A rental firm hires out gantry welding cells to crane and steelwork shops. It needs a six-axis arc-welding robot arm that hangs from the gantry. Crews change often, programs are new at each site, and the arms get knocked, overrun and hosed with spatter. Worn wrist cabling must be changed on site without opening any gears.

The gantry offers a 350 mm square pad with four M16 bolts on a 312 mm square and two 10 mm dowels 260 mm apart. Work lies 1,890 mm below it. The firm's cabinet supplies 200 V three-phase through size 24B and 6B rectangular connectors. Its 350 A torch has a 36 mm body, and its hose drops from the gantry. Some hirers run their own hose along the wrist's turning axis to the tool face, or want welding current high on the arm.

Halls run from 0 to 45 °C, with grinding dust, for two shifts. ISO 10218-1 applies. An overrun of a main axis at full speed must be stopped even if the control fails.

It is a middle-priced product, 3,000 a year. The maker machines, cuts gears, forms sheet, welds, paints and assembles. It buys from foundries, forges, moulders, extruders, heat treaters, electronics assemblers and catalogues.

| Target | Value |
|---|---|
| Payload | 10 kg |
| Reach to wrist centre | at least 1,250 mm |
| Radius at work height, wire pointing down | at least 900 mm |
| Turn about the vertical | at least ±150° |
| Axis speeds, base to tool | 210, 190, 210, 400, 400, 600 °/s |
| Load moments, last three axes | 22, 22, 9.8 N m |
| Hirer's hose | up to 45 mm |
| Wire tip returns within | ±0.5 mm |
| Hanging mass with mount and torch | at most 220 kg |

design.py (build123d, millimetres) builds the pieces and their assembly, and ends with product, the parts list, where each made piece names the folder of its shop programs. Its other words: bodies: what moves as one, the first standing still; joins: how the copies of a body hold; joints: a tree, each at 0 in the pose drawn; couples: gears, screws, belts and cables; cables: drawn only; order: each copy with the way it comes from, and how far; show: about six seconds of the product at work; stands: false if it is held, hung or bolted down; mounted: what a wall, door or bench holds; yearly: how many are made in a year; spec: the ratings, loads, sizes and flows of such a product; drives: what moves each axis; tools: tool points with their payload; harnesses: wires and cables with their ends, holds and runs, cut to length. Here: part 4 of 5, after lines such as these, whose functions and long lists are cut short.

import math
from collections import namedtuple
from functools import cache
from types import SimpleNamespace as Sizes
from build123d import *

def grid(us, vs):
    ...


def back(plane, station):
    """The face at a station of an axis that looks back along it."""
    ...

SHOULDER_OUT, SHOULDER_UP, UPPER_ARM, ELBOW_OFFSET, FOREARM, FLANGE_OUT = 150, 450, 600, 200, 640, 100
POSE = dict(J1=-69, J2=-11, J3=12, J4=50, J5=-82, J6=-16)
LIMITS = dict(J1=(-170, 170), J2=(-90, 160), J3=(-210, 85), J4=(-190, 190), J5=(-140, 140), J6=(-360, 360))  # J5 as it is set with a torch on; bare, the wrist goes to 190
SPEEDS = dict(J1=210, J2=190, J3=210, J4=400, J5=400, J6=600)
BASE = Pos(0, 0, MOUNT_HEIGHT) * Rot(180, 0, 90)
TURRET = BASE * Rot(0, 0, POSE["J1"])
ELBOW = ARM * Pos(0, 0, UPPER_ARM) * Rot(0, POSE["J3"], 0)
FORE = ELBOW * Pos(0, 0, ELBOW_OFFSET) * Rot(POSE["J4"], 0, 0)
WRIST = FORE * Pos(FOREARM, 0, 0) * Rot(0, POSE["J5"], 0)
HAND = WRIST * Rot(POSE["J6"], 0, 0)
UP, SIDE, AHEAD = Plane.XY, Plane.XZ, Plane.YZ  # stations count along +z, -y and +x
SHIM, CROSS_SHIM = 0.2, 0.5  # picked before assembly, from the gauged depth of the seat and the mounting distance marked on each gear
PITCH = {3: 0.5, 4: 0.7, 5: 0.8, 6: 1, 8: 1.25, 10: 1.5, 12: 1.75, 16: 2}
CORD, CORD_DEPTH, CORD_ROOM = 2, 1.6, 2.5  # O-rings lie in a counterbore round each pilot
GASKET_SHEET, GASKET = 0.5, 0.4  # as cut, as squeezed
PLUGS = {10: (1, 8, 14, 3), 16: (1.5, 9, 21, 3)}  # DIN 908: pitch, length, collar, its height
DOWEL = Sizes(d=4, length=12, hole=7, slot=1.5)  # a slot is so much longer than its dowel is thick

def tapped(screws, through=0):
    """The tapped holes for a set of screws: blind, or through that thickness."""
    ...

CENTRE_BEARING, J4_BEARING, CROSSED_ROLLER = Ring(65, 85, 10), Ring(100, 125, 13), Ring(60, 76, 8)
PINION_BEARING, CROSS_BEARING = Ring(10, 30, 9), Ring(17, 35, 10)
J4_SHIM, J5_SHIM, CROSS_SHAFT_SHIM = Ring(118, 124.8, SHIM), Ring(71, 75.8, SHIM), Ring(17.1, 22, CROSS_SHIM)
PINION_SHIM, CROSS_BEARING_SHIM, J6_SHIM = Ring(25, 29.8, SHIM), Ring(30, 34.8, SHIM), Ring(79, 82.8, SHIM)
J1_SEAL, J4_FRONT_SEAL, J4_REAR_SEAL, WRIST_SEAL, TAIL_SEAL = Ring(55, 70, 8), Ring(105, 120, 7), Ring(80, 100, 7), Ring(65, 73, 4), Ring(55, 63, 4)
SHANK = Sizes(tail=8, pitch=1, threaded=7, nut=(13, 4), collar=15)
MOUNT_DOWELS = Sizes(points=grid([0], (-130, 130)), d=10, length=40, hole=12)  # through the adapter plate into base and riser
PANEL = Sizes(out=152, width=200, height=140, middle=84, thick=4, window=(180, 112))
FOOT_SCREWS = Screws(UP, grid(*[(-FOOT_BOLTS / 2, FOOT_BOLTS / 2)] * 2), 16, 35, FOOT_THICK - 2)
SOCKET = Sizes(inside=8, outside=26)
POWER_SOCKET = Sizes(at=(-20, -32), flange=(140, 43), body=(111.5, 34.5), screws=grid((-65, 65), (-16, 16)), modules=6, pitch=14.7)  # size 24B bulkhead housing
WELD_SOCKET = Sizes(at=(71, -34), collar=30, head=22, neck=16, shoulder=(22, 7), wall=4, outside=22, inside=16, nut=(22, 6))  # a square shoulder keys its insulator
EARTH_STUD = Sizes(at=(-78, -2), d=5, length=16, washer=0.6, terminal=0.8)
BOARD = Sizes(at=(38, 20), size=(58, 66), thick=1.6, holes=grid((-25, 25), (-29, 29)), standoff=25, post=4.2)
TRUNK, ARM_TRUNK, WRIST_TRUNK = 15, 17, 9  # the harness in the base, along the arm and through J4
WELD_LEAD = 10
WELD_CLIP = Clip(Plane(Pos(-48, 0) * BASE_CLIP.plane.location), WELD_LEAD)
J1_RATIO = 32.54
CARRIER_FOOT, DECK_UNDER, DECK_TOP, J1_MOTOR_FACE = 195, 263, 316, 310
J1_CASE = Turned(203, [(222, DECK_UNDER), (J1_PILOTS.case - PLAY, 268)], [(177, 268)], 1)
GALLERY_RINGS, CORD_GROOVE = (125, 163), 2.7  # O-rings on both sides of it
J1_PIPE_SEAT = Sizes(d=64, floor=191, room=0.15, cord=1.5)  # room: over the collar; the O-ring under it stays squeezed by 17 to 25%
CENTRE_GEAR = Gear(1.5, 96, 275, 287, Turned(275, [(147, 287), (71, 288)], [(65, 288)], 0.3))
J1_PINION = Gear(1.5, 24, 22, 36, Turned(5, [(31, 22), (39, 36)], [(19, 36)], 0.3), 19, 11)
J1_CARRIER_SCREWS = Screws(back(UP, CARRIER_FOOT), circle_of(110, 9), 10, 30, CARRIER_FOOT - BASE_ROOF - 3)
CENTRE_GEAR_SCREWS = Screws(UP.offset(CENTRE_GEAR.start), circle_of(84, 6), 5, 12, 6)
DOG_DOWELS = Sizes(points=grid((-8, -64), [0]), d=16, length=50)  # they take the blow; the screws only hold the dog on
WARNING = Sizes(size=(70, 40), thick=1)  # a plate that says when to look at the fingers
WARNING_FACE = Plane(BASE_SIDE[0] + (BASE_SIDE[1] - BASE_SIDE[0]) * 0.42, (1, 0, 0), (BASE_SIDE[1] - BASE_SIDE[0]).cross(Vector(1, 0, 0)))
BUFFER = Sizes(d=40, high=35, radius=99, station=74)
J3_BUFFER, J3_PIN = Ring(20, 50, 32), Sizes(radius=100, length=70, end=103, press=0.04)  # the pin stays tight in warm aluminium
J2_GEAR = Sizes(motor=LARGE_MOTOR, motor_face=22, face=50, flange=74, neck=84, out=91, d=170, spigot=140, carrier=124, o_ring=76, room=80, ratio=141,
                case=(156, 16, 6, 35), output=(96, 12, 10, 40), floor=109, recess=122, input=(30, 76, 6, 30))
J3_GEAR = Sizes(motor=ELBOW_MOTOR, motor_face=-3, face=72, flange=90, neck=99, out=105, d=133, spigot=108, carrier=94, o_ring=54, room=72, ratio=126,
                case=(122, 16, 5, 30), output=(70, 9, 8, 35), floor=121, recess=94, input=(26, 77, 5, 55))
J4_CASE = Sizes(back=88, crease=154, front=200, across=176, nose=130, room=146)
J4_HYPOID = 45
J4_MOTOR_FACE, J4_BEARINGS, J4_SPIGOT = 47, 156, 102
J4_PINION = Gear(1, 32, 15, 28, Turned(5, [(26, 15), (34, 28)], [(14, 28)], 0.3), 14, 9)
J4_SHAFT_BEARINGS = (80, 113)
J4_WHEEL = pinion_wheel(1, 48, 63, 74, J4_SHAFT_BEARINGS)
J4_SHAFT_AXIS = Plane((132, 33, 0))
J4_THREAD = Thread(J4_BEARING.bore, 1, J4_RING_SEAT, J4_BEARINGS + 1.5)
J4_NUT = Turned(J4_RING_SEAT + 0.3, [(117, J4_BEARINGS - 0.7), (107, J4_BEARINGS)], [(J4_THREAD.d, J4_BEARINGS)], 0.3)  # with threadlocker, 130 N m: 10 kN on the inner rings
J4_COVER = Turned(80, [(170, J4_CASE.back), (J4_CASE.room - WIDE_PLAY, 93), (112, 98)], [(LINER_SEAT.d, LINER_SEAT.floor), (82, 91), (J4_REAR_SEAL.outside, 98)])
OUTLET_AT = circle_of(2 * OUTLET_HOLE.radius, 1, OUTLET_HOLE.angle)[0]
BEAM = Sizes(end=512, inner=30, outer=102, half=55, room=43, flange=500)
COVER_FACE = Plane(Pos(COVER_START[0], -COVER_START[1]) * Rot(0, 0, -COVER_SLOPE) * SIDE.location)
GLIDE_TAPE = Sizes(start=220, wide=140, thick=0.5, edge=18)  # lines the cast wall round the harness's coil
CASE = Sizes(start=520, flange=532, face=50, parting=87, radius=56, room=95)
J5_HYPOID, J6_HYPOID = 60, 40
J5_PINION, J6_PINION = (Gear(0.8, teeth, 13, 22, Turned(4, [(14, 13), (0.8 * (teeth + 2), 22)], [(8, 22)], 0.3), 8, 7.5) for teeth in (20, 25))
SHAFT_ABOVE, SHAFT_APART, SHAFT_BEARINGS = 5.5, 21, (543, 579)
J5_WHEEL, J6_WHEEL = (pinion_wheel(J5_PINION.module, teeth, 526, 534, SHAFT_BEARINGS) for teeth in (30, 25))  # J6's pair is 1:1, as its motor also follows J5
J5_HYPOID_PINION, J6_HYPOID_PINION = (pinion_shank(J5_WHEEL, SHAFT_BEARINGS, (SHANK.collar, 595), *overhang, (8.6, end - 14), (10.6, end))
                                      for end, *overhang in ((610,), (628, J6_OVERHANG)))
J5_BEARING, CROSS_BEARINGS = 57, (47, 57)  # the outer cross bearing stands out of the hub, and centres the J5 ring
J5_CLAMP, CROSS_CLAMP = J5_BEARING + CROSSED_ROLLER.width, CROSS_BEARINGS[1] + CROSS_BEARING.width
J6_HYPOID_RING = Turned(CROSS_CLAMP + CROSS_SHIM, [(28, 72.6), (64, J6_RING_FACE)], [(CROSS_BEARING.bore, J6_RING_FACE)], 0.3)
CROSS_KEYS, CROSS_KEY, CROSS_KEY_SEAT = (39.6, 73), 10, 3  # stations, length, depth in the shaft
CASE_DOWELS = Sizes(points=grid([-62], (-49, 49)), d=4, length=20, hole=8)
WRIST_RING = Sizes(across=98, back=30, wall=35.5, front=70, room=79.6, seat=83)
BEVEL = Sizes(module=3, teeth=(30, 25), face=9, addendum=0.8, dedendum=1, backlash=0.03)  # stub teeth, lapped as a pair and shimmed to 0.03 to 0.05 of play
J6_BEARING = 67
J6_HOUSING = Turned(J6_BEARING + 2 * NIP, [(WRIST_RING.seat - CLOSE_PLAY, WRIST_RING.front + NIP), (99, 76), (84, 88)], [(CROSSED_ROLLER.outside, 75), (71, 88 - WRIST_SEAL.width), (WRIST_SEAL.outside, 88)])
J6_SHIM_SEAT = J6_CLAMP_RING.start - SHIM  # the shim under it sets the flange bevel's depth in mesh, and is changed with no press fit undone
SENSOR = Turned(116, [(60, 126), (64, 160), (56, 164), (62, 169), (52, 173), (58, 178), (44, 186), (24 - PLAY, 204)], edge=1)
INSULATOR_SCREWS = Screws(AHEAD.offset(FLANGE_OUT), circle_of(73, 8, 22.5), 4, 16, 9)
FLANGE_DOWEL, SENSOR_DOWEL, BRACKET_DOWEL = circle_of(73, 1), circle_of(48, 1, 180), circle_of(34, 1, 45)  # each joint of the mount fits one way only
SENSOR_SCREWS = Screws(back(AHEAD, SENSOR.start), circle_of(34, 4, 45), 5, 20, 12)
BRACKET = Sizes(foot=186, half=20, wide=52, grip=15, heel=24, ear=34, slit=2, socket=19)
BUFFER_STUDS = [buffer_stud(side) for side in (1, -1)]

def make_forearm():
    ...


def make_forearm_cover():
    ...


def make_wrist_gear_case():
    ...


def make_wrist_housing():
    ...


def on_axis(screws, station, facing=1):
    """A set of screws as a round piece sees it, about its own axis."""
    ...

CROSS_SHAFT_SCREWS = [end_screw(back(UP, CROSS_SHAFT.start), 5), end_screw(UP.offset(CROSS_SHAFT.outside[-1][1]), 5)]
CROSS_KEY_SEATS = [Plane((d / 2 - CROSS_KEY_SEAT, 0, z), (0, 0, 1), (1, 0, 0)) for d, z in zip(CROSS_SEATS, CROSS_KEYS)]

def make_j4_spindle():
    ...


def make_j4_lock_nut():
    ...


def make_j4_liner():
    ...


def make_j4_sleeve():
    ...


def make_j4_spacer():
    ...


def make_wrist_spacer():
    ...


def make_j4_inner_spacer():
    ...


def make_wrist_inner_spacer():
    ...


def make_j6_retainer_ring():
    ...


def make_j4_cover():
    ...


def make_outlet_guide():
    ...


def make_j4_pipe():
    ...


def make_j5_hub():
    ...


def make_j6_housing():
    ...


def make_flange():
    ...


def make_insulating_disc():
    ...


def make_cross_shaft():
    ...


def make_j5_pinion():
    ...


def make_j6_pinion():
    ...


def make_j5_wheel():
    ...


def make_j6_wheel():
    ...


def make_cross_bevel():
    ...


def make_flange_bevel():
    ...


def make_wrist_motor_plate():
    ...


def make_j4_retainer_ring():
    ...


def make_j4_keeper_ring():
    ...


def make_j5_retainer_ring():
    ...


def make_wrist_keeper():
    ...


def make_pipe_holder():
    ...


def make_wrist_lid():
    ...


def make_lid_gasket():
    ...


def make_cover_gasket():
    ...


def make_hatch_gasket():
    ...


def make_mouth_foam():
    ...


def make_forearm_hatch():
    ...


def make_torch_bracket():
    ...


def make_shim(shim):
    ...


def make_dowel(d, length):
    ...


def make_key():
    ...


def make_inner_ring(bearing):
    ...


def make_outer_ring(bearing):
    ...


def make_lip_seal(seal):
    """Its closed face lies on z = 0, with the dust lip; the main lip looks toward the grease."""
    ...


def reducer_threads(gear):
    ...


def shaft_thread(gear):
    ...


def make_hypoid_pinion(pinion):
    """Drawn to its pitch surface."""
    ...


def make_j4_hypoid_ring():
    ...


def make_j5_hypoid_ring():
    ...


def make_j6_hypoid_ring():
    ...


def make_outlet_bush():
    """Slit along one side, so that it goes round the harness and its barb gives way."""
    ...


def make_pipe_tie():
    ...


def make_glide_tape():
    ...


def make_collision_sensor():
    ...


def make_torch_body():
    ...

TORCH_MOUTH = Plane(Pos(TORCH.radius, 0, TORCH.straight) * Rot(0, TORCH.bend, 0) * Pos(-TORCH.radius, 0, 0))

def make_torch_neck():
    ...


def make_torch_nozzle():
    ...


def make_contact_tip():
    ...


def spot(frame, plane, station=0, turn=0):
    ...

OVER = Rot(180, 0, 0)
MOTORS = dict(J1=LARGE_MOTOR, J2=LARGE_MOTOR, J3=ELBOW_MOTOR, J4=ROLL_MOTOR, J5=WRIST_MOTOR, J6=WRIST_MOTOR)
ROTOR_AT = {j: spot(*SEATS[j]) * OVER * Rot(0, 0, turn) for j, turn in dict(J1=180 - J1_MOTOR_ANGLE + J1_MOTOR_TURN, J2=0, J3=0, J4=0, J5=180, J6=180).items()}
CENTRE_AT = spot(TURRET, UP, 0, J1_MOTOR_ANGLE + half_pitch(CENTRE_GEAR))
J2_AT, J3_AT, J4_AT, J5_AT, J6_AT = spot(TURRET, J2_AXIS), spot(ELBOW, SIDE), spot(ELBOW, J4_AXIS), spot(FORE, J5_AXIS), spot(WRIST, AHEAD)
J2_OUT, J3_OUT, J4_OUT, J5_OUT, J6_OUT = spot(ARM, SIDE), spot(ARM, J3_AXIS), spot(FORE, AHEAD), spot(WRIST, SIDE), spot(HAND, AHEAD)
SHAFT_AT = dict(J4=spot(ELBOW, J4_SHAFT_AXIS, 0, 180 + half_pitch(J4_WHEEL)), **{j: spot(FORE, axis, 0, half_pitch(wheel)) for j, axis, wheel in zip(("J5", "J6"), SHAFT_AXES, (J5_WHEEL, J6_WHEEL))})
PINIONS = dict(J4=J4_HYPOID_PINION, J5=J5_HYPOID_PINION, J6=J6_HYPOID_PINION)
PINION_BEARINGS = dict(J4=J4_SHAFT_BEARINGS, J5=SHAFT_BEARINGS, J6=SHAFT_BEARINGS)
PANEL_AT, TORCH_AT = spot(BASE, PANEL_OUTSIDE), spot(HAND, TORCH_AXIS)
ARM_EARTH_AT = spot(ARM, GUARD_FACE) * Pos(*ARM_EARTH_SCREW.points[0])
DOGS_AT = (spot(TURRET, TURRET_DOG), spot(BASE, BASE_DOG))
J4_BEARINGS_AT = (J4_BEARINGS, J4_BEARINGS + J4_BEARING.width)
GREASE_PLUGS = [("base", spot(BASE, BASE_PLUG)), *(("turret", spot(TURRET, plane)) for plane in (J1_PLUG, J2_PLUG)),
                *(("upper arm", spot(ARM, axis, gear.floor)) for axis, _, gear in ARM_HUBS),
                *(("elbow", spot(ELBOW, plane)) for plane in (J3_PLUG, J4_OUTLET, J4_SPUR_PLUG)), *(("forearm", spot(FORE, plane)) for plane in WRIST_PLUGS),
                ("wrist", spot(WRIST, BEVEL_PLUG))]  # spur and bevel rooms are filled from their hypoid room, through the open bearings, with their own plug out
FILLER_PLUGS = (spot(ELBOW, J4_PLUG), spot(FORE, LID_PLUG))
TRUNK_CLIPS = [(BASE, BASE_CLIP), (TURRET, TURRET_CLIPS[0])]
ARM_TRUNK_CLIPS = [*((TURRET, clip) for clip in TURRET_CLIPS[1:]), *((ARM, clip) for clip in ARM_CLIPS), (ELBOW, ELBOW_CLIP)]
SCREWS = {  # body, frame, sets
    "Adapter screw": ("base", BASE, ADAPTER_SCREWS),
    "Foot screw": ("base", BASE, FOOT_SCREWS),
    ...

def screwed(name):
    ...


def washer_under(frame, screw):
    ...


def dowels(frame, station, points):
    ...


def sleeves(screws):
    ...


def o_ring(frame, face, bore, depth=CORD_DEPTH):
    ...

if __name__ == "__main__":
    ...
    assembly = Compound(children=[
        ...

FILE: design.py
        *[spot(SHAFT_AT[j], UP, z + PINION_BEARING.width) * make_shim(PINION_SHIM) for j, (_, z) in PINION_BEARINGS.items()],  # Pinion shim
        *[spot(SHAFT_AT["J4"], UP, z) * make_inner_ring(PINION_BEARING) for z in J4_SHAFT_BEARINGS],  # J4 shaft bearing inner ring
        *[spot(SHAFT_AT["J4"], UP, z) * make_outer_ring(PINION_BEARING) for z in J4_SHAFT_BEARINGS],  # J4 shaft bearing outer ring
        SHAFT_AT["J4"] * make_j4_spacer(),  # J4 spacer-1
        SHAFT_AT["J4"] * make_j4_inner_spacer(),  # J4 inner spacer-1
        spot(ELBOW, J4_SHAFT_AXIS) * make_j4_keeper_ring(),  # J4 keeper ring-1
        *[spot(J4_OUT, UP, z) * make_inner_ring(J4_BEARING) for z in J4_BEARINGS_AT],  # J4 bearing inner ring
        *[spot(J4_AT, UP, z) * make_outer_ring(J4_BEARING) for z in J4_BEARINGS_AT],  # J4 bearing outer ring
        spot(J4_AT, UP, J4_BEARINGS + 2 * J4_BEARING.width) * make_shim(J4_SHIM),  # J4 shim-1
        J4_AT * make_j4_retainer_ring(),  # J4 retainer ring-1
        spot(J4_AT, UP, J4_CASE.front - 1) * OVER * make_lip_seal(J4_FRONT_SEAL),  # J4 front seal-1
        spot(J4_AT, UP, J4_COVER.inside[1][1]) * make_lip_seal(J4_REAR_SEAL),  # J4 rear seal-1
        J4_AT * make_j4_cover(),  # J4 cover-1
        o_ring(J4_AT, back(UP, J4_CASE.back), J4_CASE.room),  # J4 cover O-ring-1
        J4_AT * make_j4_liner(),  # J4 liner-1
        J4_AT * make_outlet_guide(),  # Outlet guide-1
        J4_AT * Pos(*OUTLET_AT) * make_outlet_bush(),  # Outlet bush-1
        J4_OUT * make_j4_spindle(),  # J4 spindle-1
        J4_OUT * make_j4_lock_nut(),  # J4 lock nut-1
        J4_OUT * make_j4_hypoid_ring(),  # J4 hypoid ring-1
        J4_OUT * make_j4_sleeve(),  # J4 sleeve-1
        J4_OUT * make_j4_pipe(),  # J4 pipe-1
        J4_OUT * make_pipe_tie(),  # Pipe tie-1
        FORE * make_forearm(),  # Forearm-1
        FORE * make_glide_tape(),  # Glide tape-1
        FORE * make_pipe_holder(),  # Pipe holder-1
        spot(FORE, COVER_FACE) * make_cover_gasket(),  # Cover gasket-1
        spot(FORE, COVER_FACE, GASKET) * make_forearm_cover(),  # Forearm cover-1
        FORE * make_mouth_foam(),  # Mouth foam-1
        FORE * make_hatch_gasket(),  # Hatch gasket-1
        FORE * make_forearm_hatch(),  # Forearm hatch-1
        FORE * make_wrist_motor_plate(),  # Wrist motor plate-1
        *[J4_OUT * Pos(*p, (BEAM.end + CASE.start - CASE_DOWELS.length) / 2) * make_dowel(CASE_DOWELS.d, CASE_DOWELS.length) for p in CASE_DOWELS.points],  # Wrist dowel
        FORE * make_wrist_gear_case(),  # Wrist gear case-1
        ROTOR_AT["J5"] * make_j5_pinion(),  # J5 pinion-1
        ROTOR_AT["J6"] * make_j6_pinion(),  # J6 pinion-1
        SHAFT_AT["J5"] * make_j5_wheel(),  # J5 wheel-1
        SHAFT_AT["J6"] * make_j6_wheel(),  # J6 wheel-1
        SHAFT_AT["J5"] * make_hypoid_pinion(J5_HYPOID_PINION),  # J5 hypoid pinion-1
        SHAFT_AT["J6"] * make_hypoid_pinion(J6_HYPOID_PINION),  # J6 hypoid pinion-1
        *[spot(SHAFT_AT["J5"], UP, z) * make_inner_ring(PINION_BEARING) for z in SHAFT_BEARINGS],  # J5 shaft bearing inner ring
        *[spot(SHAFT_AT["J5"], UP, z) * make_outer_ring(PINION_BEARING) for z in SHAFT_BEARINGS],  # J5 shaft bearing outer ring
        *[spot(SHAFT_AT["J6"], UP, z) * make_inner_ring(PINION_BEARING) for z in SHAFT_BEARINGS],  # J6 shaft bearing inner ring
        *[spot(SHAFT_AT["J6"], UP, z) * make_outer_ring(PINION_BEARING) for z in SHAFT_BEARINGS],  # J6 shaft bearing outer ring
        *[SHAFT_AT[j] * make_wrist_spacer() for j in ("J5", "J6")],  # Wrist spacer
        *[SHAFT_AT[j] * make_wrist_inner_spacer() for j in ("J5", "J6")],  # Wrist inner spacer
        FORE * make_wrist_keeper(),  # Wrist keeper-1
        spot(J5_OUT, UP, J5_BEARING) * make_inner_ring(CROSSED_ROLLER),  # J5 bearing inner ring-1
        spot(J5_AT, UP, J5_BEARING) * make_outer_ring(CROSSED_ROLLER),  # J5 bearing outer ring-1
        spot(J5_AT, UP, J5_BEARING - SHIM) * make_shim(J5_SHIM),  # J5 shim-1
        J5_AT * make_j5_retainer_ring(),  # J5 retainer ring-1
        spot(J5_AT, UP, CASE.face) * make_lip_seal(WRIST_SEAL),  # Wrist seal-1
        FORE * make_lid_gasket(),  # Lid gasket-1
        FORE * make_wrist_lid(),  # Wrist lid-1
        J5_OUT * make_j5_hub(),  # J5 hub-1
        J5_OUT * make_j5_hypoid_ring(),  # J5 hypoid ring-1
        *[spot(J5_OUT, UP, z) * make_inner_ring(CROSS_BEARING) for z in CROSS_BEARINGS],  # Cross bearing inner ring
        *[spot(J5_OUT, UP, z) * make_outer_ring(CROSS_BEARING) for z in CROSS_BEARINGS],  # Cross bearing outer ring
        spot(J5_OUT, UP, CROSS_CLAMP) * make_shim(CROSS_BEARING_SHIM),  # Cross bearing shim-1
        *[spot(J5_OUT, UP, z - CROSS_SHIM) * make_shim(CROSS_SHAFT_SHIM) for z in (CROSS_BEARINGS[0], J6_HYPOID_RING.start)],  # Cross shaft shim
        J5_OUT * make_cross_shaft(),  # Cross shaft-1
        *[spot(J5_OUT, seat) * make_key() for seat in CROSS_KEY_SEATS],  # Cross shaft key
        *[washer_under(J5_OUT, screw) for screw in CROSS_SHAFT_SCREWS],  # Cross shaft washer
        J5_OUT * make_j6_hypoid_ring(),  # J6 hypoid ring-1
        J5_OUT * make_cross_bevel(),  # Cross bevel-1
        WRIST * make_wrist_housing(),  # Wrist housing-1
        spot(J6_AT, UP, WRIST_RING.wall - TAIL_SEAL.width) * make_lip_seal(TAIL_SEAL),  # Tail seal-1
        spot(J6_AT, UP, J6_SHIM_SEAT) * make_shim(J6_SHIM),  # J6 shim-1
        J6_AT * make_j6_retainer_ring(),  # J6 retainer ring-1
        J6_AT * make_j6_housing(),  # J6 housing-1
        spot(J6_OUT, UP, J6_BEARING) * make_inner_ring(CROSSED_ROLLER),  # J6 bearing inner ring-1
        spot(J6_AT, UP, J6_BEARING) * make_outer_ring(CROSSED_ROLLER),  # J6 bearing outer ring-1
        spot(J6_AT, UP, J6_HOUSING.outside[-1][1]) * OVER * make_lip_seal(WRIST_SEAL),  # Wrist seal-2
        J6_AT * make_flange_bevel(),  # Flange bevel-1
        J6_OUT * make_flange(),  # Flange-1
        *dowels(J6_OUT, FLANGE_OUT, FLANGE_DOWEL),  # Flange dowel
        *dowels(J6_OUT, SENSOR.start, SENSOR_DOWEL),  # Sensor dowel
        *dowels(J6_OUT, BRACKET.foot, BRACKET_DOWEL),  # Bracket dowel
        J6_OUT * make_insulating_disc(),  # Insulating disc-1
        *sleeves(INSULATOR_SCREWS),  # Flange sleeve
        *sleeves(SENSOR_SCREWS),  # Sensor sleeve
        J6_OUT * make_collision_sensor(),  # Collision sensor-1
        HAND * make_torch_bracket(),  # Torch bracket-1
        TORCH_AT * make_torch_body(),  # Torch body-1
        TORCH_AT * make_torch_neck(),  # Torch neck-1
        spot(TORCH_AT, TORCH_MOUTH) * make_torch_nozzle(),  # Gas nozzle-1

        spot(TORCH_AT, TORCH_MOUTH) * make_contact_tip(),  # Contact tip-1
        *screwed("Adapter screw"),  # Adapter screw
        *screwed("Foot screw"),  # Foot screw
        *screwed("Panel screw"),  # Panel screw
        *screwed("Socket screw"),  # Socket screw
        *screwed("Board screw"),  # Board screw
        *screwed("Base clip screw"),  # Base clip screw
        *screwed("J1 carrier screw"),  # J1 carrier screw
        *screwed("Base dog screw"),  # Base dog screw
        *screwed("J1 dog screw"),  # J1 dog screw
        *screwed("Warning plate screw"),  # Warning plate screw
        *screwed("J1 case screw"),  # J1 case screw
        *screwed("Centre gear screw"),  # Centre gear screw
        *screwed("J1 motor screw"),  # J1 motor screw
        *screwed("J1 set screw"),  # J1 set screw
        *screwed("J2 case screw"),  # J2 case screw
        *screwed("J2 motor screw"),  # J2 motor screw
        *screwed("J2 input screw"),  # J2 input screw
        *screwed("Back plate screw"),  # Back plate screw
        *screwed("Rib screw"),  # Rib screw
        *screwed("Shoulder hood screw"),  # Shoulder hood screw
        *screwed("Turret clip screw"),  # Turret clip screw
        *screwed("J2 output screw"),  # J2 output screw
        *screwed("J3 output screw"),  # J3 output screw
        *screwed("Guard screw"),  # Guard screw
        *screwed("Arm clip screw"),  # Arm clip screw
        *screwed("Arm earth screw"),  # Arm earth screw
        *screwed("J3 case screw"),  # J3 case screw
        *screwed("J3 motor screw"),  # J3 motor screw
        *screwed("J3 input screw"),  # J3 input screw
        *screwed("Elbow hood screw"),  # Elbow hood screw
        *screwed("Elbow clip screw"),  # Elbow clip screw
        *screwed("Plug plate screw"),  # Plug plate screw
        *screwed("J4 plate screw"),  # J4 plate screw
        *screwed("J4 motor screw"),  # J4 motor screw
        *screwed("J4 long screw"),  # J4 long screw
        *screwed("J4 keeper screw"),  # J4 keeper screw
        *screwed("J4 retainer screw"),  # J4 retainer screw
        *screwed("J4 cover screw"),  # J4 cover screw
        *screwed("Guide screw"),  # Guide screw
        *screwed("J4 set screw"),  # J4 set screw
        *screwed("J4 ring screw"),  # J4 ring screw
        *screwed("Root screw"),  # Root screw
        *screwed("Holder screw"),  # Holder screw
        *screwed("Pipe screw"),  # Pipe screw
        *screwed("Cover screw"),  # Cover screw
        *screwed("Hatch screw"),  # Hatch screw
        *screwed("Wrist case screw"),  # Wrist case screw
        *screwed("Wrist motor screw"),  # Wrist motor screw
        *screwed("Wrist keeper screw"),  # Wrist keeper screw
        *screwed("J5 set screw"),  # J5 set screw
        *screwed("J6 set screw"),  # J6 set screw
        *screwed("J5 retainer screw"),  # J5 retainer screw
        *screwed("Lid screw"),  # Lid screw
        *screwed("J5 ring screw"),  # J5 ring screw
        *screwed("Hub screw"),  # Hub screw
        *screwed("J6 housing screw"),  # J6 housing screw
        *screwed("Cross shaft screw"),  # Cross shaft screw
        *screwed("Bevel set screw"),  # Bevel set screw
        *screwed("Flange screw"),  # Flange screw
        *screwed("Sensor screw"),  # Sensor screw
        *screwed("Bracket set screw"),  # Bracket set screw
        *screwed("Torch clamp screw"),  # Torch clamp screw
    ])


def at(frame, *point):
    return [round(v, 3) for v in (frame * Pos(*point)).position]


def way(frame, *direction):
    return [round(v, 6) for v in (frame * Pos(*direction)).position - frame.position]


def copies(name, count=2):
    return [f"{name}-{k + 1}" for k in range(count)]


def one(*names):
    return [f"{name}-1" for name in names]


def screw_copies(name):
    return copies(name, sum(len(s.points) for s in SCREWS[name][2:]))


def made(material, finish, *names, **more):
    return {name: {"folder": name.lower().replace(" ", "_"), "material": material, "finish": finish, **more} for name in names}


def bought(name, material, finish, grams, *threads):
    return {"bought": name, "material": material, "finish": finish, "grams": round(grams, 1), **({"threads": list(threads)} if threads else {})}


def female(holes):
    ends = [[list(holes.plane.from_local_coords((*p, z))) for z in (0, -holes.threaded)] for p in holes.points]
    return [{"male": False, "d": holes.thread, "pitch": PITCH[holes.thread], "from": a, "to": b} for a, b in ends]


def male(d, pitch, length, start=0):
    return {"male": True, "d": d, "pitch": pitch, "from": [0, 0, start], "to": [0, 0, start - length]}


def motor_pieces(j, motor):
    name = f"{j} AC servo motor {motor.watts} W 200 V {motor.amps} A, {motor.torque} N m, {motor.rpm} rpm, keyed shaft {motor.shaft} x {motor.out}, with oil seal, 24 V spring brake and absolute encoder"
    threads = female(shaft_thread(J2_GEAR if j == "J2" else J3_GEAR)) if j in ("J2", "J3") else []
    return {f"{j} motor stator": bought(name, "steel", "black paint", 0.52 * motor.grams), f"{j} motor rotor": bought(name, "steel", "ground steel", 0.25 * motor.grams, *threads),
            f"{j} motor brake": bought(name, "steel", "black paint", 0.18 * motor.grams), f"{j} motor encoder": bought(name, "PBT-GF30", "red plastic", 0.05 * motor.grams),
            f"{j} motor O-ring": {"bought": f"ORING {motor.pilot}x{CORD}"}}


def reducer_pieces(j, name, grams, carrier_threads, input_threads=()):
    return {f"{j} reducer case": bought(name, "steel", "black paint", grams[0]), f"{j} reducer carrier": bought(name, "steel", "blackened steel", grams[1], *carrier_threads),
            f"{j} reducer input": bought(name, "steel", "ground steel", grams[2], *input_threads)}


def hypoid_pieces(j, ratio, ring_grams, pinion_grams):
    name = f"{j} hypoid reducer gear set {ratio}:1, case-hardened, lapped as a pair"
    return {f"{j} hypoid ring": bought(name, "steel", "ground steel", ring_grams),
            f"{j} hypoid pinion": bought(name, "steel", "ground steel", pinion_grams, male(SHANK.tail, SHANK.pitch, SHANK.threaded, PINIONS[j].start + SHANK.threaded))}


def bearing_pieces(piece, name, grams=0):
    return {f"{piece} {ring} ring": bought(name, "bearing steel", "ground steel", share * grams) if grams else {"bought": name} for ring, share in (("inner", 0.35), ("outer", 0.65))}


def seal_piece(seal):
    return bought(f"rotary shaft seal {seal.bore} x {seal.outside} x {seal.width}, type AS with dust lip, nbr", "rubber", "black rubber", 0.0017 * seal.width * (seal.outside ** 2 - seal.bore ** 2))


def shim_piece(shim):
    return bought(f"precision shim {shim.bore} x {shim.outside} x {shim.width}, from a set in steps of 0.02", "steel", "steel", 0.0062 * shim.width * (shim.outside ** 2 - shim.bore ** 2))


YELLOW, GREY, RED = "#f0bf1a paint", "#4a4548 paint", "#b3201c paint"
TORCH_SET = "robot MIG torch 350 A, air-cooled, long 22 degree neck"
WELD_SET = "insulated welding cable panel socket 35-50, 400 A"
PIECES = {
    **made("cast iron", GREY, "Base"),
    **made("cast iron", YELLOW, "Turret"),
    **made("aluminium A356", YELLOW, "Upper arm", "Elbow housing", "Forearm", "Forearm cover", "Wrist gear case", "Wrist housing"),
    **made("PC-ABS V0", "#f0bf1a plastic", "Shoulder hood", "Elbow hood"),
    **made("mild steel S235", RED, "Riser head", "Riser tube", "Riser foot"),
    **made("mild steel S235", "#262226 paint", "Adapter plate"),
    **made("structural steel S355", "#262226 paint", "J1 stop dog"),
    **made("steel DC01", "zinc steel", "Connector plate", "Cable bracket"),
    **made("steel DC01", YELLOW, "Cable guard", "Back plate"),
    **made("steel DC01", "#262226 paint", "Plug plate"),
    **made("aluminium 6061-T6", YELLOW, "J4 motor plate", "J4 cover", "Wrist motor plate", "Wrist lid", "Forearm hatch"),
    **made("aluminium 6061-T6", "aluminium", "Pipe holder", "Torch bracket", "J4 pipe"),
    **made("steel C45", "steel", "J1 pipe", "J4 retainer ring", "J4 keeper ring", "J5 retainer ring", "J6 retainer ring", "Wrist keeper", "J4 sleeve",
           "J4 spacer", "J4 inner spacer", "Wrist spacer", "Wrist inner spacer", "J2 seat ring", "J3 seat ring"),
    **made("steel C45", "blackened steel", "J5 hub", "J6 housing", "Flange"),
    **made("steel C45", "blackened steel", "J4 spindle", threads=[male(*J4_THREAD[:2], J4_THREAD.end - J4_THREAD.start, J4_THREAD.end)]),
    **made("steel C45", "blackened steel", "J4 lock nut", threads=[{**male(*J4_THREAD[:2], J4_BEARINGS - J4_NUT.start, J4_BEARINGS), "male": False}]),
    **made("case-hardening steel 16MnCr5", "steel", "Centre gear", "J1 pinion", "J4 pinion", "J4 wheel", "J5 pinion", "J5 wheel", "J6 pinion", "J6 wheel"),
    **made("alloy steel 42CrMo4", "steel", "Cross shaft", "Cross bevel", "Flange bevel"),
    **made("acetal (POM)", "black plastic", "Outlet guide", "J4 liner"),
    **made("phenolic laminate", "#2b2020 plastic", "Insulating disc"),
    **made("rubber NBR", "black rubber", "Lid gasket", "Cover gasket", "Hatch gasket"),
    **made("foam", "black rubber", "Mouth foam"),  # flame-retardant silicone foam
    **made("FR4", "green plastic", "Backup board"),
    **{name: piece for j, motor in MOTORS.items() for name, piece in motor_pieces(j, motor).items()},
    **reducer_pieces("J1", f"hollow cycloidal reducer size 50C, {J1_RATIO}:1, 490 N m, with main bearings and seals", (5200, 8900, 500),
                     female(tapped(J1_CARRIER_SCREWS)), female(tapped(CENTRE_GEAR_SCREWS, 8))),
    **reducer_pieces("J2", f"cycloidal reducer 170 mm, {J2_GEAR.ratio}:1, 540 N m, with main bearings and seals", (2700, 4300, 200), female(reducer_threads(J2_GEAR))),
    **reducer_pieces("J3", f"cycloidal reducer size 25N, {J3_GEAR.ratio}:1, 245 N m, with main bearings and seals", (1400, 2100, 230), female(reducer_threads(J3_GEAR))),
    **hypoid_pieces("J4", J4_HYPOID, 800, 85),
    **hypoid_pieces("J5", J5_HYPOID, 285, 57),
    **hypoid_pieces("J6", J6_HYPOID, 155, 74),
    **bearing_pieces("Centre bearing", "thin section ball bearing 6813, 65 x 85 x 10", 130),
    **bearing_pieces("J4 bearing", "angular contact ball bearing 71820, 100 x 125 x 13, matched for preload", 310),
    **bearing_pieces("J5 bearing", "crossed roller bearing 60 x 76 x 8, 8.7 kN", 90),
    **bearing_pieces("J6 bearing", "crossed roller bearing 60 x 76 x 8, 8.7 kN", 90),
    **{name: piece for j in PINIONS for name, piece in bearing_pieces(f"{j} shaft bearing", "angular contact ball bearing 7200 B, 10 x 30 x 9, 40 degrees, 7 kN, matched for preload", 30).items()},
    **bearing_pieces("Cross bearing", "angular contact ball bearing 7003, 17 x 35 x 10, matched back to back", 38),
    "J4 shim": shim_piece(J4_SHIM), "J5 shim": shim_piece(J5_SHIM), "Cross shaft shim": shim_piece(CROSS_SHAFT_SHIM),
    "Pinion shim": shim_piece(PINION_SHIM), "Cross bearing shim": shim_piece(CROSS_BEARING_SHIM), "J6 shim": shim_piece(J6_SHIM),
    "Pinion nut": {"bought": f"ISO4035 M{SHANK.tail}x{SHANK.pitch}"},
    "J1 seal": seal_piece(J1_SEAL), "J4 front seal": seal_piece(J4_FRONT_SEAL), "J4 rear seal": seal_piece(J4_REAR_SEAL),
    "Wrist seal": seal_piece(WRIST_SEAL), "Tail seal": seal_piece(TAIL_SEAL),
    **{f"{name} O-ring": {"bought": f"ORING {bore}x{CORD}"} for name, bore in (
        ("J1 pipe", J1_SEAL.bore), ("J1 carrier", J1_PIPE_SEAT.d), ("J1 case", 190), ("J2 case", J2_GEAR.spigot), ("J2 carrier", J2_GEAR.o_ring),
        ("J3 case", J3_GEAR.spigot), ("J3 carrier", J3_GEAR.o_ring), ("J4 cover", J4_CASE.room), *zip(("Gallery inner", "Gallery outer"), GALLERY_RINGS))},
    "Grease plug": bought("screw plug DIN908 M10x1, steel, hexagon socket 5, with captive NBR seal", "steel", "blackened steel", 7, male(10, *PLUGS[10][:2])),
    "Filler plug": bought("filler plug with collar and captive NBR seal, M16 x 1.5", "steel", "blackened steel", 20, male(16, *PLUGS[16][:2])),
    "J2 buffer": bought(f"urethane stop buffer {BUFFER.d} x {BUFFER.high}, 95 Shore A, on a steel plate with M8 stud", "TPU", "black rubber", 75, male(8, PITCH[8], BUFFER_STUDS[0].length)),
    "J3 buffer": bought(f"urethane buffer ring {J3_BUFFER.bore} x {J3_BUFFER.outside} x {J3_BUFFER.width}, 95 Shore A", "TPU", "black rubber", 62),
    "J3 stop pin": bought(f"hardened oversize dowel pin {J3_BUFFER.bore + J3_PIN.press:g} x {J3_PIN.length}", "steel", "ground steel", 172),
    "Warning plate": bought(f"etched warning plate {WARNING.size[0]} x {WARNING.size[1]} x {WARNING.thick}: J1 stops, look at both fingers after every overrun and before each hire, change bent ones",
                            "aluminium", "aluminium", 7.5),
    "Power socket": bought("heavy-duty bulkhead connector size 24B, earthed frame with 2 modules of 3 contacts, 40 A, and 4 of 8 contacts, 16 A, 400 V", "aluminium", "grey paint", 330),
    "Signal socket": bought("heavy-duty bulkhead connector size 6B, 24 contacts, screened", "aluminium", "grey paint", 130),
    "Welding socket": bought(WELD_SET, "brass", "brass", 70, male(WELD_SOCKET.neck, 1.5, WELD_SOCKET.inside, -PANEL.thick)),
    "Welding socket insulator": bought(WELD_SET, "bakelite", "black plastic", 13),
    "Welding socket washer": bought("rear insulating washer 16 x 30 x 4, sold with the welding socket", "bakelite", "black plastic", 3),
    "Welding socket nut": bought("lock nut M16x1.5, 22 across flats", "brass", "brass", 10, {**male(WELD_SOCKET.neck, 1.5, -WELD_SOCKET.nut[1]), "male": False}),
    "Battery box": bought("battery box with four alkaline C cells, 6 V, with leads", "ABS", "black plastic", 320),
    "Earth stud": {"bought": f"STUD M{EARTH_STUD.d}x{EARTH_STUD.length}"},
    "Earth washer": bought("toothed lock washer DIN6797 A 5.3", "steel", "zinc steel", 0.2),
    "Earth nut": {"bought": f"ISO4032 M{EARTH_STUD.d}"},
    "Standoff": {"bought": f"STANDOFF M3x{BOARD.standoff}"},
    "Trunk clip": bought(f"P-clip {TRUNK} mm, band 12 wide, M4", "PA6", "black plastic", 3),
    "Arm clip": bought(f"P-clip {ARM_TRUNK} mm, band 12 wide, M4", "PA6", "black plastic", 3),
    "Weld clip": bought(f"P-clip {WELD_LEAD} mm, band 12 wide, M4", "PA6", "black plastic", 2),
    **{name: bought("self-adhesive edge protection strip, U-profile for 4 mm sheet, cut to length", "rubber EPDM", "black rubber", grams) for name, grams in (("Window trim", 8), ("Notch trim", 1.5))},
    "Glide tape": bought(f"self-adhesive nylon wear tape {GLIDE_TAPE.wide} x {GLIDE_TAPE.thick}, cut to length", "PA6", "white plastic", 17),
    "Pipe tie": bought("cross-over cable tie 300 x 7.6, two loops on a swivel saddle", "PA6", "black plastic", 3),
    "Outlet bush": bought("split snap-in strain relief bush for an 11 mm hole", "PA6", "black plastic", 1),
    "Cross shaft washer": bought("fender washer 5.3 x 20 x 1.2", "steel", "zinc steel", 2.7),
    "Cross shaft key": bought(f"parallel key DIN6885 B 5 x 5 x {CROSS_KEY}, steel C45", "steel", "steel", 2.4),
    "Wrist dowel": {"bought": f"ISO2338 {CASE_DOWELS.d}x{CASE_DOWELS.length}"},
    **{f"{name} dowel": {"bought": f"ISO2338 {DOWEL.d}x{DOWEL.length}"} for name in ("J4 plate", "Flange", "Sensor", "Bracket")},
    **{f"{name} dowel": {"bought": f"ISO2338 {size.d}x{size.length}"} for name, size in (("Mount", MOUNT_DOWELS), ("Dog", DOG_DOWELS))},
    **{f"{name} sleeve": bought(f"headed compression limiter for M{s.size}, {s.grip} long", "steel", "zinc steel", 0.15 * s.grip) for name, s in (("Flange", INSULATOR_SCREWS), ("Sensor", SENSOR_SCREWS))},
    "Collision sensor": bought("torch collision sensor with break contact, 24 V", "aluminium", "black paint", 650, *female(tapped(on_axis(SENSOR_SCREWS, SENSOR.start, -1)))),
    "Torch body": bought(TORCH_SET, "brass", "black plastic", 700), "Torch neck": bought(TORCH_SET, "copper", "chrome", 300),
    "Gas nozzle": bought(TORCH_SET, "copper", "chrome", 90), "Contact tip": bought(TORCH_SET, "copper", "copper", 35),
    **{name: {"bought": f"{s.kind} M{s.size}x{s.length}", "finish": "blackened steel"} for name, (_, _, s, *_) in SCREWS.items()},
}


def motor_fixed(j):
    return one(f"{j} motor stator", f"{j} motor brake", f"{j} motor encoder", f"{j} motor O-ring")


FLANGE_SLEEVES, SENSOR_SLEEVES = copies("Flange sleeve", len(INSULATOR_SCREWS.points)), copies("Sensor sleeve", len(SENSOR_SCREWS.points))
BODIES = {
    "base": one("Base"),
    "turret": [*one("Turret", "J1 stop dog", "Back plate", "Window trim", "Notch trim", "Shoulder hood", "J1 reducer case", "J1 case O-ring", "J1 seal", "Centre bearing outer ring", "J2 reducer case", "J2 case O-ring"),
               *motor_fixed("J1"), *motor_fixed("J2"), *copies("J2 buffer"), *copies("Dog dowel"), "Trunk clip-2", *copies("Arm clip")],
    "centre gear": one("J1 reducer input", "Centre gear", "Centre bearing inner ring"),
    "J1 rotor": one("J1 motor rotor", "J1 pinion"),
    "J2 rotor": one("J2 motor rotor", "J2 reducer input"),
    "upper arm": [*one("Upper arm", "J2 reducer carrier", "J3 reducer carrier", "J2 carrier O-ring", "J3 carrier O-ring", "J2 seat ring", "J3 seat ring", "Cable guard"),
                  "Arm clip-3", "Arm clip-4", "Earth washer-2"],
    "elbow": [*one("Elbow housing", "Elbow hood", "J3 stop pin", "J3 buffer", "J3 reducer case", "J3 case O-ring", "J4 motor plate", "J4 spacer", "J4 keeper ring", "J4 retainer ring", "J4 front seal", "J4 rear seal", "J4 cover",
                   "J4 cover O-ring", "J4 shim", "J4 liner", "Outlet guide", "Outlet bush", "Plug plate", "Filler plug"), *motor_fixed("J3"), *motor_fixed("J4"), *copies("J4 bearing outer ring"),
              *copies("J4 shaft bearing outer ring"), *copies("J4 plate dowel"), "Pinion shim-1", "Arm clip-5"],
    "J3 rotor": one("J3 motor rotor", "J3 reducer input"),
    "J4 rotor": one("J4 motor rotor", "J4 pinion"),
    "J4 shaft": [*one("J4 hypoid pinion", "J4 wheel", "J4 inner spacer", "Pinion nut"), *copies("J4 shaft bearing inner ring")],
    "forearm": [*one("Forearm", "J4 spindle", "J4 lock nut", "J4 hypoid ring", "J4 sleeve", "J4 pipe", "Pipe tie", "Glide tape", "Pipe holder", "Cover gasket", "Forearm cover", "Hatch gasket", "Forearm hatch", "Mouth foam",
                     "Wrist motor plate", "Wrist gear case", "Wrist keeper", "J5 bearing outer ring", "J5 shim", "J5 retainer ring", "Wrist seal", "Lid gasket", "Wrist lid"), *motor_fixed("J5"), *motor_fixed("J6"),
                *copies("J4 bearing inner ring"), *copies("J5 shaft bearing outer ring"), *copies("J6 shaft bearing outer ring"), *copies("Wrist dowel"), *copies("Wrist spacer"), "Pinion shim-2", "Pinion shim-3", "Filler plug-2"],
    "J5 rotor": ["J5 motor rotor-1", "J5 pinion-1"],
    "J6 rotor": ["J6 motor rotor-1", "J6 pinion-1"],
    "J5 shaft": ["J5 hypoid pinion-1", "J5 wheel-1", "Wrist inner spacer-1", "Pinion nut-2", *copies("J5 shaft bearing inner ring")],
    "J6 shaft": ["J6 hypoid pinion-1", "J6 wheel-1", "Wrist inner spacer-2", "Pinion nut-3", *copies("J6 shaft bearing inner ring")],
    "wrist": [*one("Wrist housing", "J5 hub", "J5 hypoid ring", "J5 bearing inner ring", "Cross bearing shim", "Tail seal", "J6 shim", "J6 retainer ring", "J6 housing", "J6 bearing outer ring"),
              "Wrist seal-2", *copies("Cross bearing outer ring")],
    "cross shaft": [*one("Cross shaft", "Cross bevel", "J6 hypoid ring"), *copies("Cross bearing inner ring"), *copies("Cross shaft key"), *copies("Cross shaft washer"),
                    *copies("Cross shaft shim")],
    "flange": [*one("Flange", "Flange bevel", "J6 bearing inner ring", "Flange dowel", "Sensor dowel", "Bracket dowel", "Insulating disc", "Collision sensor",
                    "Torch bracket", "Torch body", "Torch neck", "Gas nozzle", "Contact tip"), *FLANGE_SLEEVES, *SENSOR_SLEEVES],
}
for screw_name, (screw_body, *_) in SCREWS.items():
    BODIES[screw_body] += screw_copies(screw_name)
for plug_copy, (plug_body, _) in zip(copies("Grease plug", len(GREASE_PLUGS)), GREASE_PLUGS):
    BODIES[plug_body].append(plug_copy)

JOINS = [
    ["Riser tube-1", "Riser foot-1", "weld"], ["Riser tube-1", "Riser head-1", "weld"],  # MAG fillets all round
    *([copy, "Connector plate-1", "press"] for copy in ("Earth stud-1", *copies("Standoff", 4))),  # self-clinching, drawn without their knurled heads
    *([*pair, "press"] for pair in (  # bought rings, seals and dowels are drawn without the oversize that holds them
        one("J1 seal", "Turret"), one("J4 front seal", "Elbow housing"), one("J4 rear seal", "J4 cover"), one("Wrist seal", "Wrist gear case"), ["Wrist seal-2", "J6 housing-1"],
        one("Tail seal", "Wrist housing"), one("Flange bevel", "Flange"), one("Flange dowel", "Flange"),
        one("Centre bearing inner ring", "J1 reducer input"),  # its outer ring slides in the turret
        one("Cross bevel", "Cross shaft"), one("J6 hypoid ring", "Cross shaft"), one("Sensor dowel", "Collision sensor"), one("Bracket dowel", "Collision sensor"),
        *([sleeve, "Insulating disc-1"] for sleeve in FLANGE_SLEEVES + SENSOR_SLEEVES),
        *([dowel, "Adapter plate-1"] for dowel in copies("Mount dowel")), *([dowel, "J4 motor plate-1"] for dowel in copies("J4 plate dowel")),
        *([dowel, "Wrist motor plate-1"] for dowel in copies("Wrist dowel")), *zip(copies("Dog dowel", 4), one("Turret", "Turret", "Base", "Base")), one("J3 stop pin", "Elbow housing"),
        *([ring, f"{j} hypoid pinion-1"] for j in PINIONS for ring in copies(f"{j} shaft bearing inner ring")))),
    ["Outlet bush-1", "Outlet guide-1", "snap"], ["Window trim-1", "Back plate-1", "glue"], ["Notch trim-1", "Back plate-1", "glue"], ["Glide tape-1", "Forearm-1", "glue"],
    ["J3 buffer-1", "J3 stop pin-1", "glue"], ["Torch body-1", "Torch bracket-1", "clamp"],
    ["Pipe tie-1", "J4 pipe-1", "tie"],  # a ratchet cable tie
]
# The faces of both motor plates, the J4 sleeve, ring and spindle, the J5 hub and the J6 housing take flange sealant, which isn't drawn


def hinge(name, on, moves, frame, axis=(0, 0, 1)):
    travel = {"range": [limit - POSE[name] for limit in LIMITS[name]]} if name in LIMITS else {}
    return {"name": name, "type": "hinge", "on": on, "moves": moves, "at": at(frame, 0, 0, 0), "axis": way(frame, *axis), **travel}


JOINTS = [
    hinge("J1", "base", "turret", spot(TURRET, UP, (J1_CASE.start + DECK_UNDER) / 2)),
    hinge("J2", "turret", "upper arm", spot(J2_AT, UP, J2_GEAR.flange), (0, 0, -1)),
    hinge("J3", "upper arm", "elbow", spot(J3_AT, UP, J3_GEAR.flange), (0, 0, -1)),
    hinge("J4", "elbow", "forearm", spot(J4_AT, UP, J4_BEARINGS_AT[1])),
    hinge("J5", "forearm", "wrist", spot(J5_AT, UP, J5_BEARING + CROSSED_ROLLER.width / 2), (0, 0, -1)),
    hinge("J6", "wrist", "flange", spot(J6_AT, UP, J6_BEARING + CROSSED_ROLLER.width / 2)),
    hinge("centre gear", "turret", "centre gear", spot(CENTRE_AT, UP, CENTRE_GEAR.end)),
    hinge("cross shaft", "wrist", "cross shaft", spot(J5_OUT, UP, CROSS_BEARINGS[1])),
    hinge("J4 shaft", "elbow", "J4 shaft", spot(SHAFT_AT["J4"], UP, J4_SHAFT_BEARINGS[1])),
    *(hinge(f"{j} shaft", "forearm", f"{j} shaft", spot(SHAFT_AT[j], UP, SHAFT_BEARINGS[1])) for j in ("J5", "J6")),
    *(hinge(f"{j} rotor", on, f"{j} rotor", ROTOR_AT[j]) for j, on in zip(MOTORS, ("turret", "turret", "elbow", "elbow", "forearm", "forearm"))),
]


def couple(follows, drive, ratio, follower, driver, unit=False):
    return {"follows": follows, "drive": drive, "ratio": ratio, "between": [follower, driver], **({"unit": True} if unit else {})}


J1_SPURS, J4_SPURS, J5_SPURS, J6_SPURS = (wheel.teeth / pinion.teeth for wheel, pinion in ((CENTRE_GEAR, J1_PINION), (J4_WHEEL, J4_PINION), (J5_WHEEL, J5_PINION), (J6_WHEEL, J6_PINION)))
J6_BEVELS = BEVEL.teeth[1] / BEVEL.teeth[0]
COUPLES = [
    couple("centre gear", "J1", -J1_RATIO, *one("J1 reducer input", "J1 reducer carrier"), True),
    couple("J1 rotor", "centre gear", J1_SPURS, *one("J1 pinion", "Centre gear")),
    couple("J2 rotor", "J2", -J2_GEAR.ratio, *one("J2 reducer input", "J2 reducer carrier"), True),
    couple("J3 rotor", "J3", J3_GEAR.ratio, *one("J3 reducer input", "J3 reducer carrier"), True),
    couple("J4 shaft", "J4", J4_HYPOID, *one("J4 hypoid pinion", "J4 hypoid ring"), True),  # each hypoid set is a bought loose pair, drawn without teeth
    couple("J4 rotor", "J4 shaft", -J4_SPURS, *one("J4 pinion", "J4 wheel")),
    couple("J5 shaft", "J5", J5_HYPOID, *one("J5 hypoid pinion", "J5 hypoid ring"), True),
    couple("J5 rotor", "J5 shaft", -J5_SPURS, *one("J5 pinion", "J5 wheel")),
    couple("cross shaft", "J6", -J6_BEVELS, *one("Cross bevel", "Flange bevel")),
    couple("J6 shaft", "cross shaft", J6_HYPOID, *one("J6 hypoid pinion", "J6 hypoid ring"), True),  # the J6 motor also follows J5, which the controller adds in
    couple("J6 rotor", "J6 shaft", -J6_SPURS, *one("J6 pinion", "J6 wheel")),
]
GEARING = dict(J1=(J1_RATIO * J1_SPURS, 0.75), J2=(J2_GEAR.ratio, 0.8), J3=(J3_GEAR.ratio, 0.8), J4=(J4_HYPOID * J4_SPURS, 0.7),
               J5=(J5_HYPOID * J5_SPURS, 0.65), J6=(J6_HYPOID * J6_SPURS * J6_BEVELS, 0.65))  # ratio, efficiency
DRIVES = [{"joint": j, "by": one(f"{j} motor stator", f"{j} motor rotor"), "rated": round(MOTORS[j].torque * ratio * efficiency, 1),
           "peak": round(2.5 * MOTORS[j].torque * ratio * efficiency), "speed": SPEEDS[j], "brake": True, **({"with": "J5"} if j == "J6" else {})}
          for j, (ratio, efficiency) in GEARING.items()]


# Order of assembly. A piece comes along the z of the frame named, from that side
def put(frame, side, *names, travel=150):
    return {"put": [n if n[0] == "@" or n.rpartition("-")[2].isdigit() else n + "-1" for n in names], "from": way(frame, 0, 0, side), "travel": travel}


def each(frame, side, *names, travel=150):
    return [put(frame, side, name, travel=travel) for name in names]


def group(name, first, *steps):
    return {"group": name, "steps": [{"put": put(BASE, 1, *first)["put"]}, *steps]}


def drive_in(*names, clear=10):
    steps = []
    for name in names:
        (_, frame, *sets), waiting = SCREWS[name], screw_copies(name)
        for s in sets:
            steps.append(put(spot(frame, s.plane), 1, *waiting[:len(s.points)], travel=s.length + clear))
            waiting = waiting[len(s.points):]
    return steps


def plug_in(body):
    return [put(place, 1, f"Grease plug-{k + 1}", travel=70) for k, (on, place) in enumerate(GREASE_PLUGS) if on == body]


def rings(bearing, k=1):
    return f"{bearing} inner ring-{k}", f"{bearing} outer ring-{k}"


def motor_unit(j):
    return [f"{j} motor {part}" for part in ("stator", "rotor", "brake", "encoder")]


def reducer_unit(j):
    return [f"{j} reducer {part}" for part in ("case", "carrier", "input")]


def motor_with_pinion(j, pinion):
    return [group(f"{j} motor", motor_unit(j), put(ROTOR_AT[j], 1, pinion), *drive_in(f"{j} set screw")), *each(ROTOR_AT[j], -1, f"{j} motor O-ring", f"@{j} motor")]


def pinion_shaft(j, place, copy):
    """Both bearings are pressed on from the tail, by their inner rings."""
    frame, bearing = SHAFT_AT[j], f"{j} shaft bearing"
    stack = [put(frame, -1, *rings(bearing, 2)), *each(frame, -1, f"{place} inner spacer-{copy}", f"{place} spacer-{copy}"), put(frame, -1, *rings(bearing))]
    return [group(f"{j} shaft", [f"{j} hypoid pinion"], *stack), *each(frame, -1, f"Pinion shim-{list(PINIONS).index(j) + 1}", f"@{j} shaft")]


def coaxial_drive(j, frame):
    return [put(frame, 1, f"{j} case O-ring"), put(frame, 1, *reducer_unit(j)), *drive_in(f"{j} case screw"),
            put(frame, -1, f"{j} motor O-ring"), put(frame, -1, *motor_unit(j)), *drive_in(f"{j} motor screw", f"{j} input screw")]


def clips_on(name, places, *numbers):
    return [put(spot(places[k - 1][0], places[k - 1][1].plane), 1, f"{name}-{k}", travel=40) for k in numbers]


ORDER = [
    {"put": ["Base-1"]},
    *each(BASE, 1, "J1 pipe O-ring", "J1 pipe", "J1 carrier O-ring", "Gallery inner O-ring", "Gallery outer O-ring"), *plug_in("base"),
    group("turret", ["Turret"], put(TURRET, -1, "J1 seal"), put(TURRET, -1, "J1 case O-ring"),
          group("J1 reducer", reducer_unit("J1"), put(TURRET, 1, "Centre gear"), *drive_in("Centre gear screw"), put(TURRET, 1, *rings("Centre bearing"))),
          put(TURRET, -1, "@J1 reducer"), *drive_in("J1 case screw")),
    put(BASE, 1, "@turret"), *drive_in("J1 carrier screw"),
    *each(DOGS_AT[0], 1, "Dog dowel-1", "Dog dowel-2", "J1 stop dog-1"), *each(DOGS_AT[1], 1, "Dog dowel-3", "Dog dowel-4", "J1 stop dog-2"), *drive_in("J1 dog screw", "Base dog screw"),
    put(spot(BASE, WARNING_FACE), 1, "Warning plate"), *drive_in("Warning plate screw"),
    *motor_with_pinion("J1", "J1 pinion"), *drive_in("J1 motor screw"),
    *coaxial_drive("J2", J2_AT), *(put(spot(TURRET, stud.plane), 1, copy, travel=40) for copy, stud in zip(copies("J2 buffer"), BUFFER_STUDS)),
    *plug_in("turret"),
    group("back plate", ["Back plate"], {"put": ["Window trim-1"], "in_place": "wound"}, put(TURRET, -1, "Notch trim")),  # the strip is worked round the window's edge
    put(TURRET, 1, "@back plate", travel=260), *drive_in("Back plate screw", "Rib screw"),
    group("upper arm", ["Upper arm"], put(J2_AT, -1, "J2 carrier O-ring", "J3 carrier O-ring"), *plug_in("upper arm")),
    *each(J2_AT, 1, "@upper arm", "J2 seat ring"), *drive_in("J2 output screw"),
    group("elbow", ["Elbow housing"],
          put(J4_AT, -1, "J4 shim", travel=260), put(J4_AT, -1, *rings("J4 bearing", 2), travel=260), put(J4_AT, -1, *rings("J4 bearing"), travel=260),
          put(J4_AT, -1, "J4 retainer ring"), *drive_in("J4 retainer screw"),
          *each(J4_AT, 1, "J4 front seal", "J4 spindle"), *each(J4_AT, -1, "J4 lock nut", "J4 hypoid ring", "J4 sleeve"), *drive_in("J4 ring screw"),
          *pinion_shaft("J4", "J4", 1), put(ELBOW, -1, "J4 keeper ring"), *drive_in("J4 keeper screw"), *each(ELBOW, -1, "J4 wheel", "Pinion nut-1"),
          group("J4 plate", ["J4 motor plate"], put(ELBOW, 1, *copies("J4 plate dowel"))), put(ELBOW, -1, "@J4 plate"), *drive_in("J4 plate screw"),
          *motor_with_pinion("J4", "J4 pinion"), *drive_in("J4 motor screw", "J4 long screw"),
          *coaxial_drive("J3", J3_AT), *each(J3_AT, 1, "J3 stop pin", "J3 buffer"), *plug_in("elbow"), put(FILLER_PLUGS[0], 1, "Filler plug-1")),
    put(J3_AT, -1, "@elbow"), put(J3_AT, 1, "J3 seat ring"), *drive_in("J3 output screw"),
    put(J4_AT, 1, "Forearm"), *drive_in("Root screw", clear=70), put(J4_AT, 1, "Glide tape", travel=200),
    group("J4 cover", ["J4 cover"], put(J4_AT, 1, "J4 rear seal")), *each(J4_AT, -1, "J4 cover O-ring", "@J4 cover"), *drive_in("J4 cover screw"),
    *each(J4_AT, -1, "J4 liner", "Outlet guide", "Outlet bush"), *drive_in("Guide screw"), put(J3_AT, -1, "Plug plate"), *drive_in("Plug plate screw"),
    group("wrist gears", ["Wrist gear case"],
          put(J5_AT, 1, "J5 shim"), put(J5_AT, 1, *rings("J5 bearing")), put(J5_AT, 1, "J5 retainer ring"), *drive_in("J5 retainer screw"), *each(J5_AT, -1, "Wrist seal-1", "J5 hub"),
          put(J5_AT, 1, *rings("Cross bearing")), put(J5_AT, 1, *rings("Cross bearing", 2)), *each(J5_AT, 1, "Cross bearing shim", "J5 hypoid ring"), *drive_in("J5 ring screw"),
          group("cross shaft", ["Cross shaft"], put(spot(J5_OUT, CROSS_KEY_SEATS[1]), 1, "Cross shaft key-2"), *each(J5_AT, 1, "J6 hypoid ring", "Cross shaft washer-2"),
                drive_in("Cross shaft screw")[1], put(J5_AT, -1, "Cross shaft shim-2")),
          put(J5_AT, 1, "@cross shaft"),
          *pinion_shaft("J5", "Wrist", 1), *pinion_shaft("J6", "Wrist", 2), put(J4_OUT, -1, "Wrist keeper"), *drive_in("Wrist keeper screw"),
          put(J4_OUT, -1, "J5 wheel", "J6 wheel"), put(J4_OUT, -1, "Pinion nut-2", "Pinion nut-3"),
          group("wrist motors", ["Wrist motor plate"], put(J4_OUT, 1, *copies("Wrist dowel")), *motor_with_pinion("J5", "J5 pinion"),
                *motor_with_pinion("J6", "J6 pinion"), *drive_in("Wrist motor screw")),
          put(J4_OUT, -1, "@wrist motors")),
    put(J4_OUT, 1, "@wrist gears"), *drive_in("Wrist case screw", clear=150),  # while the driver's way is still free of bevel and housing
    *each(J5_AT, -1, "Cross shaft shim-1", "Cross shaft key-1", "Cross bevel", "Cross shaft washer-1"), drive_in("Cross shaft screw")[0],  # the shaft is backed through the open lid
    put(J5_AT, -1, "Wrist housing"), *drive_in("Hub screw"), put(J6_AT, 1, "Tail seal"),
    group("flange", ["J6 housing"], put(J6_AT, -1, *rings("J6 bearing")), *each(J6_AT, 1, "Wrist seal-2", "Flange", "Flange dowel"),
          *each(J6_AT, -1, "J6 retainer ring", "Flange bevel"), *drive_in("Bevel set screw")),
    *each(J6_AT, 1, "J6 shim", "@flange"), *drive_in("J6 housing screw"),
    *each(J5_AT, 1, "Lid gasket", "Wrist lid"), *drive_in("Lid screw"), put(FILLER_PLUGS[1], 1, "Filler plug-2"), *plug_in("forearm"), *plug_in("wrist"),
    put(J5_AT, 1, "Pipe holder"), *drive_in("Holder screw"), put(J4_AT, -1, "J4 pipe", travel=460), *drive_in("Pipe screw"), put(J4_AT, 1, "Mouth foam"),
    group("panel", ["Connector plate"], put(PANEL_AT, 1, "Earth stud", *copies("Standoff", 4)), put(PANEL_AT, 1, "Power socket", "Signal socket", "Welding socket", "Welding socket insulator", "Battery box"),
          put(PANEL_AT, -1, "Cable bracket", "Welding socket washer", "Earth washer"), put(PANEL_AT, -1, "Welding socket nut", "Earth nut"),
          *drive_in("Socket screw"), put(PANEL_AT, -1, "Backup board"), *drive_in("Board screw"),
          *clips_on("Trunk clip", TRUNK_CLIPS, 1), *clips_on("Weld clip", [(BASE, WELD_CLIP)], 1), *drive_in("Base clip screw")),
    put(PANEL_AT, 1, "@panel", travel=200), *drive_in("Panel screw"),
    *clips_on("Trunk clip", TRUNK_CLIPS, 2), *clips_on("Arm clip", ARM_TRUNK_CLIPS, 1, 2, 3, 4, 5), *drive_in("Turret clip screw", "Arm clip screw", "Elbow clip screw"),
    put(ARM_EARTH_AT, 1, "Earth washer-2"), *drive_in("Arm earth screw"),
    {"put": ["Pipe tie-1"], "in_place": "tied"}, put(J2_AT, 1, "Cable guard"), *drive_in("Guard screw"),
    *each(spot(FORE, COVER_FACE), 1, "Cover gasket", "Forearm cover"), *drive_in("Cover screw"), *each(J5_AT, -1, "Hatch gasket", "Forearm hatch"), *drive_in("Hatch screw"),
    put(J3_AT, -1, "Elbow hood", travel=250), *drive_in("Elbow hood screw"), put(J2_AT, -1, "Shoulder hood", travel=250), *drive_in("Shoulder hood screw"),
    group("adapter", ["Adapter plate"], put(BASE, 1, *copies("Mount dowel"))), put(BASE, -1, "@adapter"),
    *({"put": [copy], "path": [way(BASE, 0, 0, 60), way(BASE, *point, 0)]} for copy, point in zip(screw_copies("Foot screw"), FOOT_SCREWS.points)),
    group("riser", ["Riser foot"], *each(BASE, -1, "Riser tube", "Riser head")), put(BASE, -1, "@riser"), *drive_in("Adapter screw"),
    group("torch mount", ["Collision sensor"], put(J6_OUT, -1, "Sensor dowel"), put(J6_OUT, 1, "Bracket dowel"),
          group("disc", ["Insulating disc"], put(J6_OUT, 1, *FLANGE_SLEEVES), put(J6_OUT, -1, *SENSOR_SLEEVES)), put(J6_OUT, -1, "@disc"), *drive_in("Sensor screw")),
    put(J6_OUT, 1, "@torch mount"), *drive_in("Flange screw", clear=100),
    put(J6_OUT, 1, "Torch bracket"), *drive_in("Bracket set screw"),
    put(TORCH_AT, -1, "Torch body"), *drive_in("Torch clamp screw"), put(TORCH_AT, 1, "Torch neck", "Gas nozzle", "Contact tip"),
]

# Electrics. The cabinet, which is left out, holds the six-axis servo amplifier, the brake outputs and the stop circuit, whose
# two contactors cut the amplifier's supply and drop the brakes. Its cables plug into the base.
#   200 V three-phase and earth, one amplifier channel for each motor, by the power socket:
#       J1, J2 8.2 A (20 A peak) on its 40 A contacts and AWG16; J3 4.1 A (10 A) on AWG20; J4 1.6 A (4 A) and J5, J6 2 A (5 A) on AWG22
#   24 V, one brake output for each motor, 0.8 A at most, by the power socket on AWG24
#   24 V, 0.15 A by the signal socket; the backup board makes 5 V, 0.6 A of it (1 A fuse) for the six encoders
#   Their serial data pairs run in screened cables, and the board's posts earth every screen on the connector plate
#   6 V from the battery box, through the board, keeps the encoders' turn counts
#   The collision sensor's break contact reaches the stop circuit through the torch and its hose
#   The cell's fence, which is left out, guards the arm's pinch points; its gate switch lies in the same circuit
#   Earth reaches the base at its stud, the upper arm at its screw, and turret, elbow and forearm through their motors
#   The arm's own welding lead is spare, as the torch is fed from the gantry: it ends behind the elbow
def encoder_pins(j):
    return ["SCREEN", "+5V", "GND", "VBAT", "GND", f"{j}_DP", f"{j}_DN"]


def board_pins(j):
    """Each axis's plug has one empty way more than the last, 7 to 12 ways, so that no two can change places."""
    return [*encoder_pins(j)[:-2], *[None] * list(MOTORS).index(j), *encoder_pins(j)[-2:]]


SIGNAL_PINS = ["SCREEN", "VIN", *(pin for j in MOTORS for pin in encoder_pins(j)[-2:]), "GND"]
BATTERY_PINS = ["CELLS", "GND"]
MOTOR_PINS = dict(U="red", V="white", W="black", PE="green-yellow", BRAKE="yellow", BRAKE_0V="blue")
ENCODER_COLOURS = ("grey", "red", "black", "orange", "brown", "blue", "white")  # the first is the screen's sleeved drain wire
LEADS = {100: ("AWG16", "M23 6", "M12 8", 0.8), 80: ("AWG20", "M17 6", "M12 8", 0.45),  # by frame: wire, power plug, encoder plug, brake's amps
         60: ("AWG22", "Micro-Fit 2x3", "DF11 2x4", 0.35), 40: ("AWG22", "Micro-Fit 2x3", "DF11 2x4", 0.3)}
ARM_AXES, WRIST_AXES = list(MOTORS)[:4], list(MOTORS)[4:]
HEAVY_LEADS = grid(("J1", "J2"), "UVW")
POWER_LEADS = [*HEAVY_LEADS, *(lead for lead in grid(MOTORS, MOTOR_PINS) if lead not in HEAVY_LEADS)]
POWER_MODULES = [POWER_SOCKET.pitch * (k - (POWER_SOCKET.modules - 1) / 2) for k in range(POWER_SOCKET.modules)]
POWER_PINS = [*grid(POWER_MODULES[:2], (-9, 0, 9)), *(pin for u in POWER_MODULES[2:] for pin in grid((u - 3, u + 3), (-9, -3, 3, 9))), (-50, 0)]  # 40 A, 16 A, earth terminal
SOCKET_BACK = -PANEL.thick - SOCKET.inside


def panel_end(copy, by, point, depth, **more):
    return {"on": copy, "by": by, "at": at(PANEL_AT, *point, depth), "out": way(PANEL_AT, 0, 0, -1), "row": way(PANEL_AT, 1, 0, 0), **more}
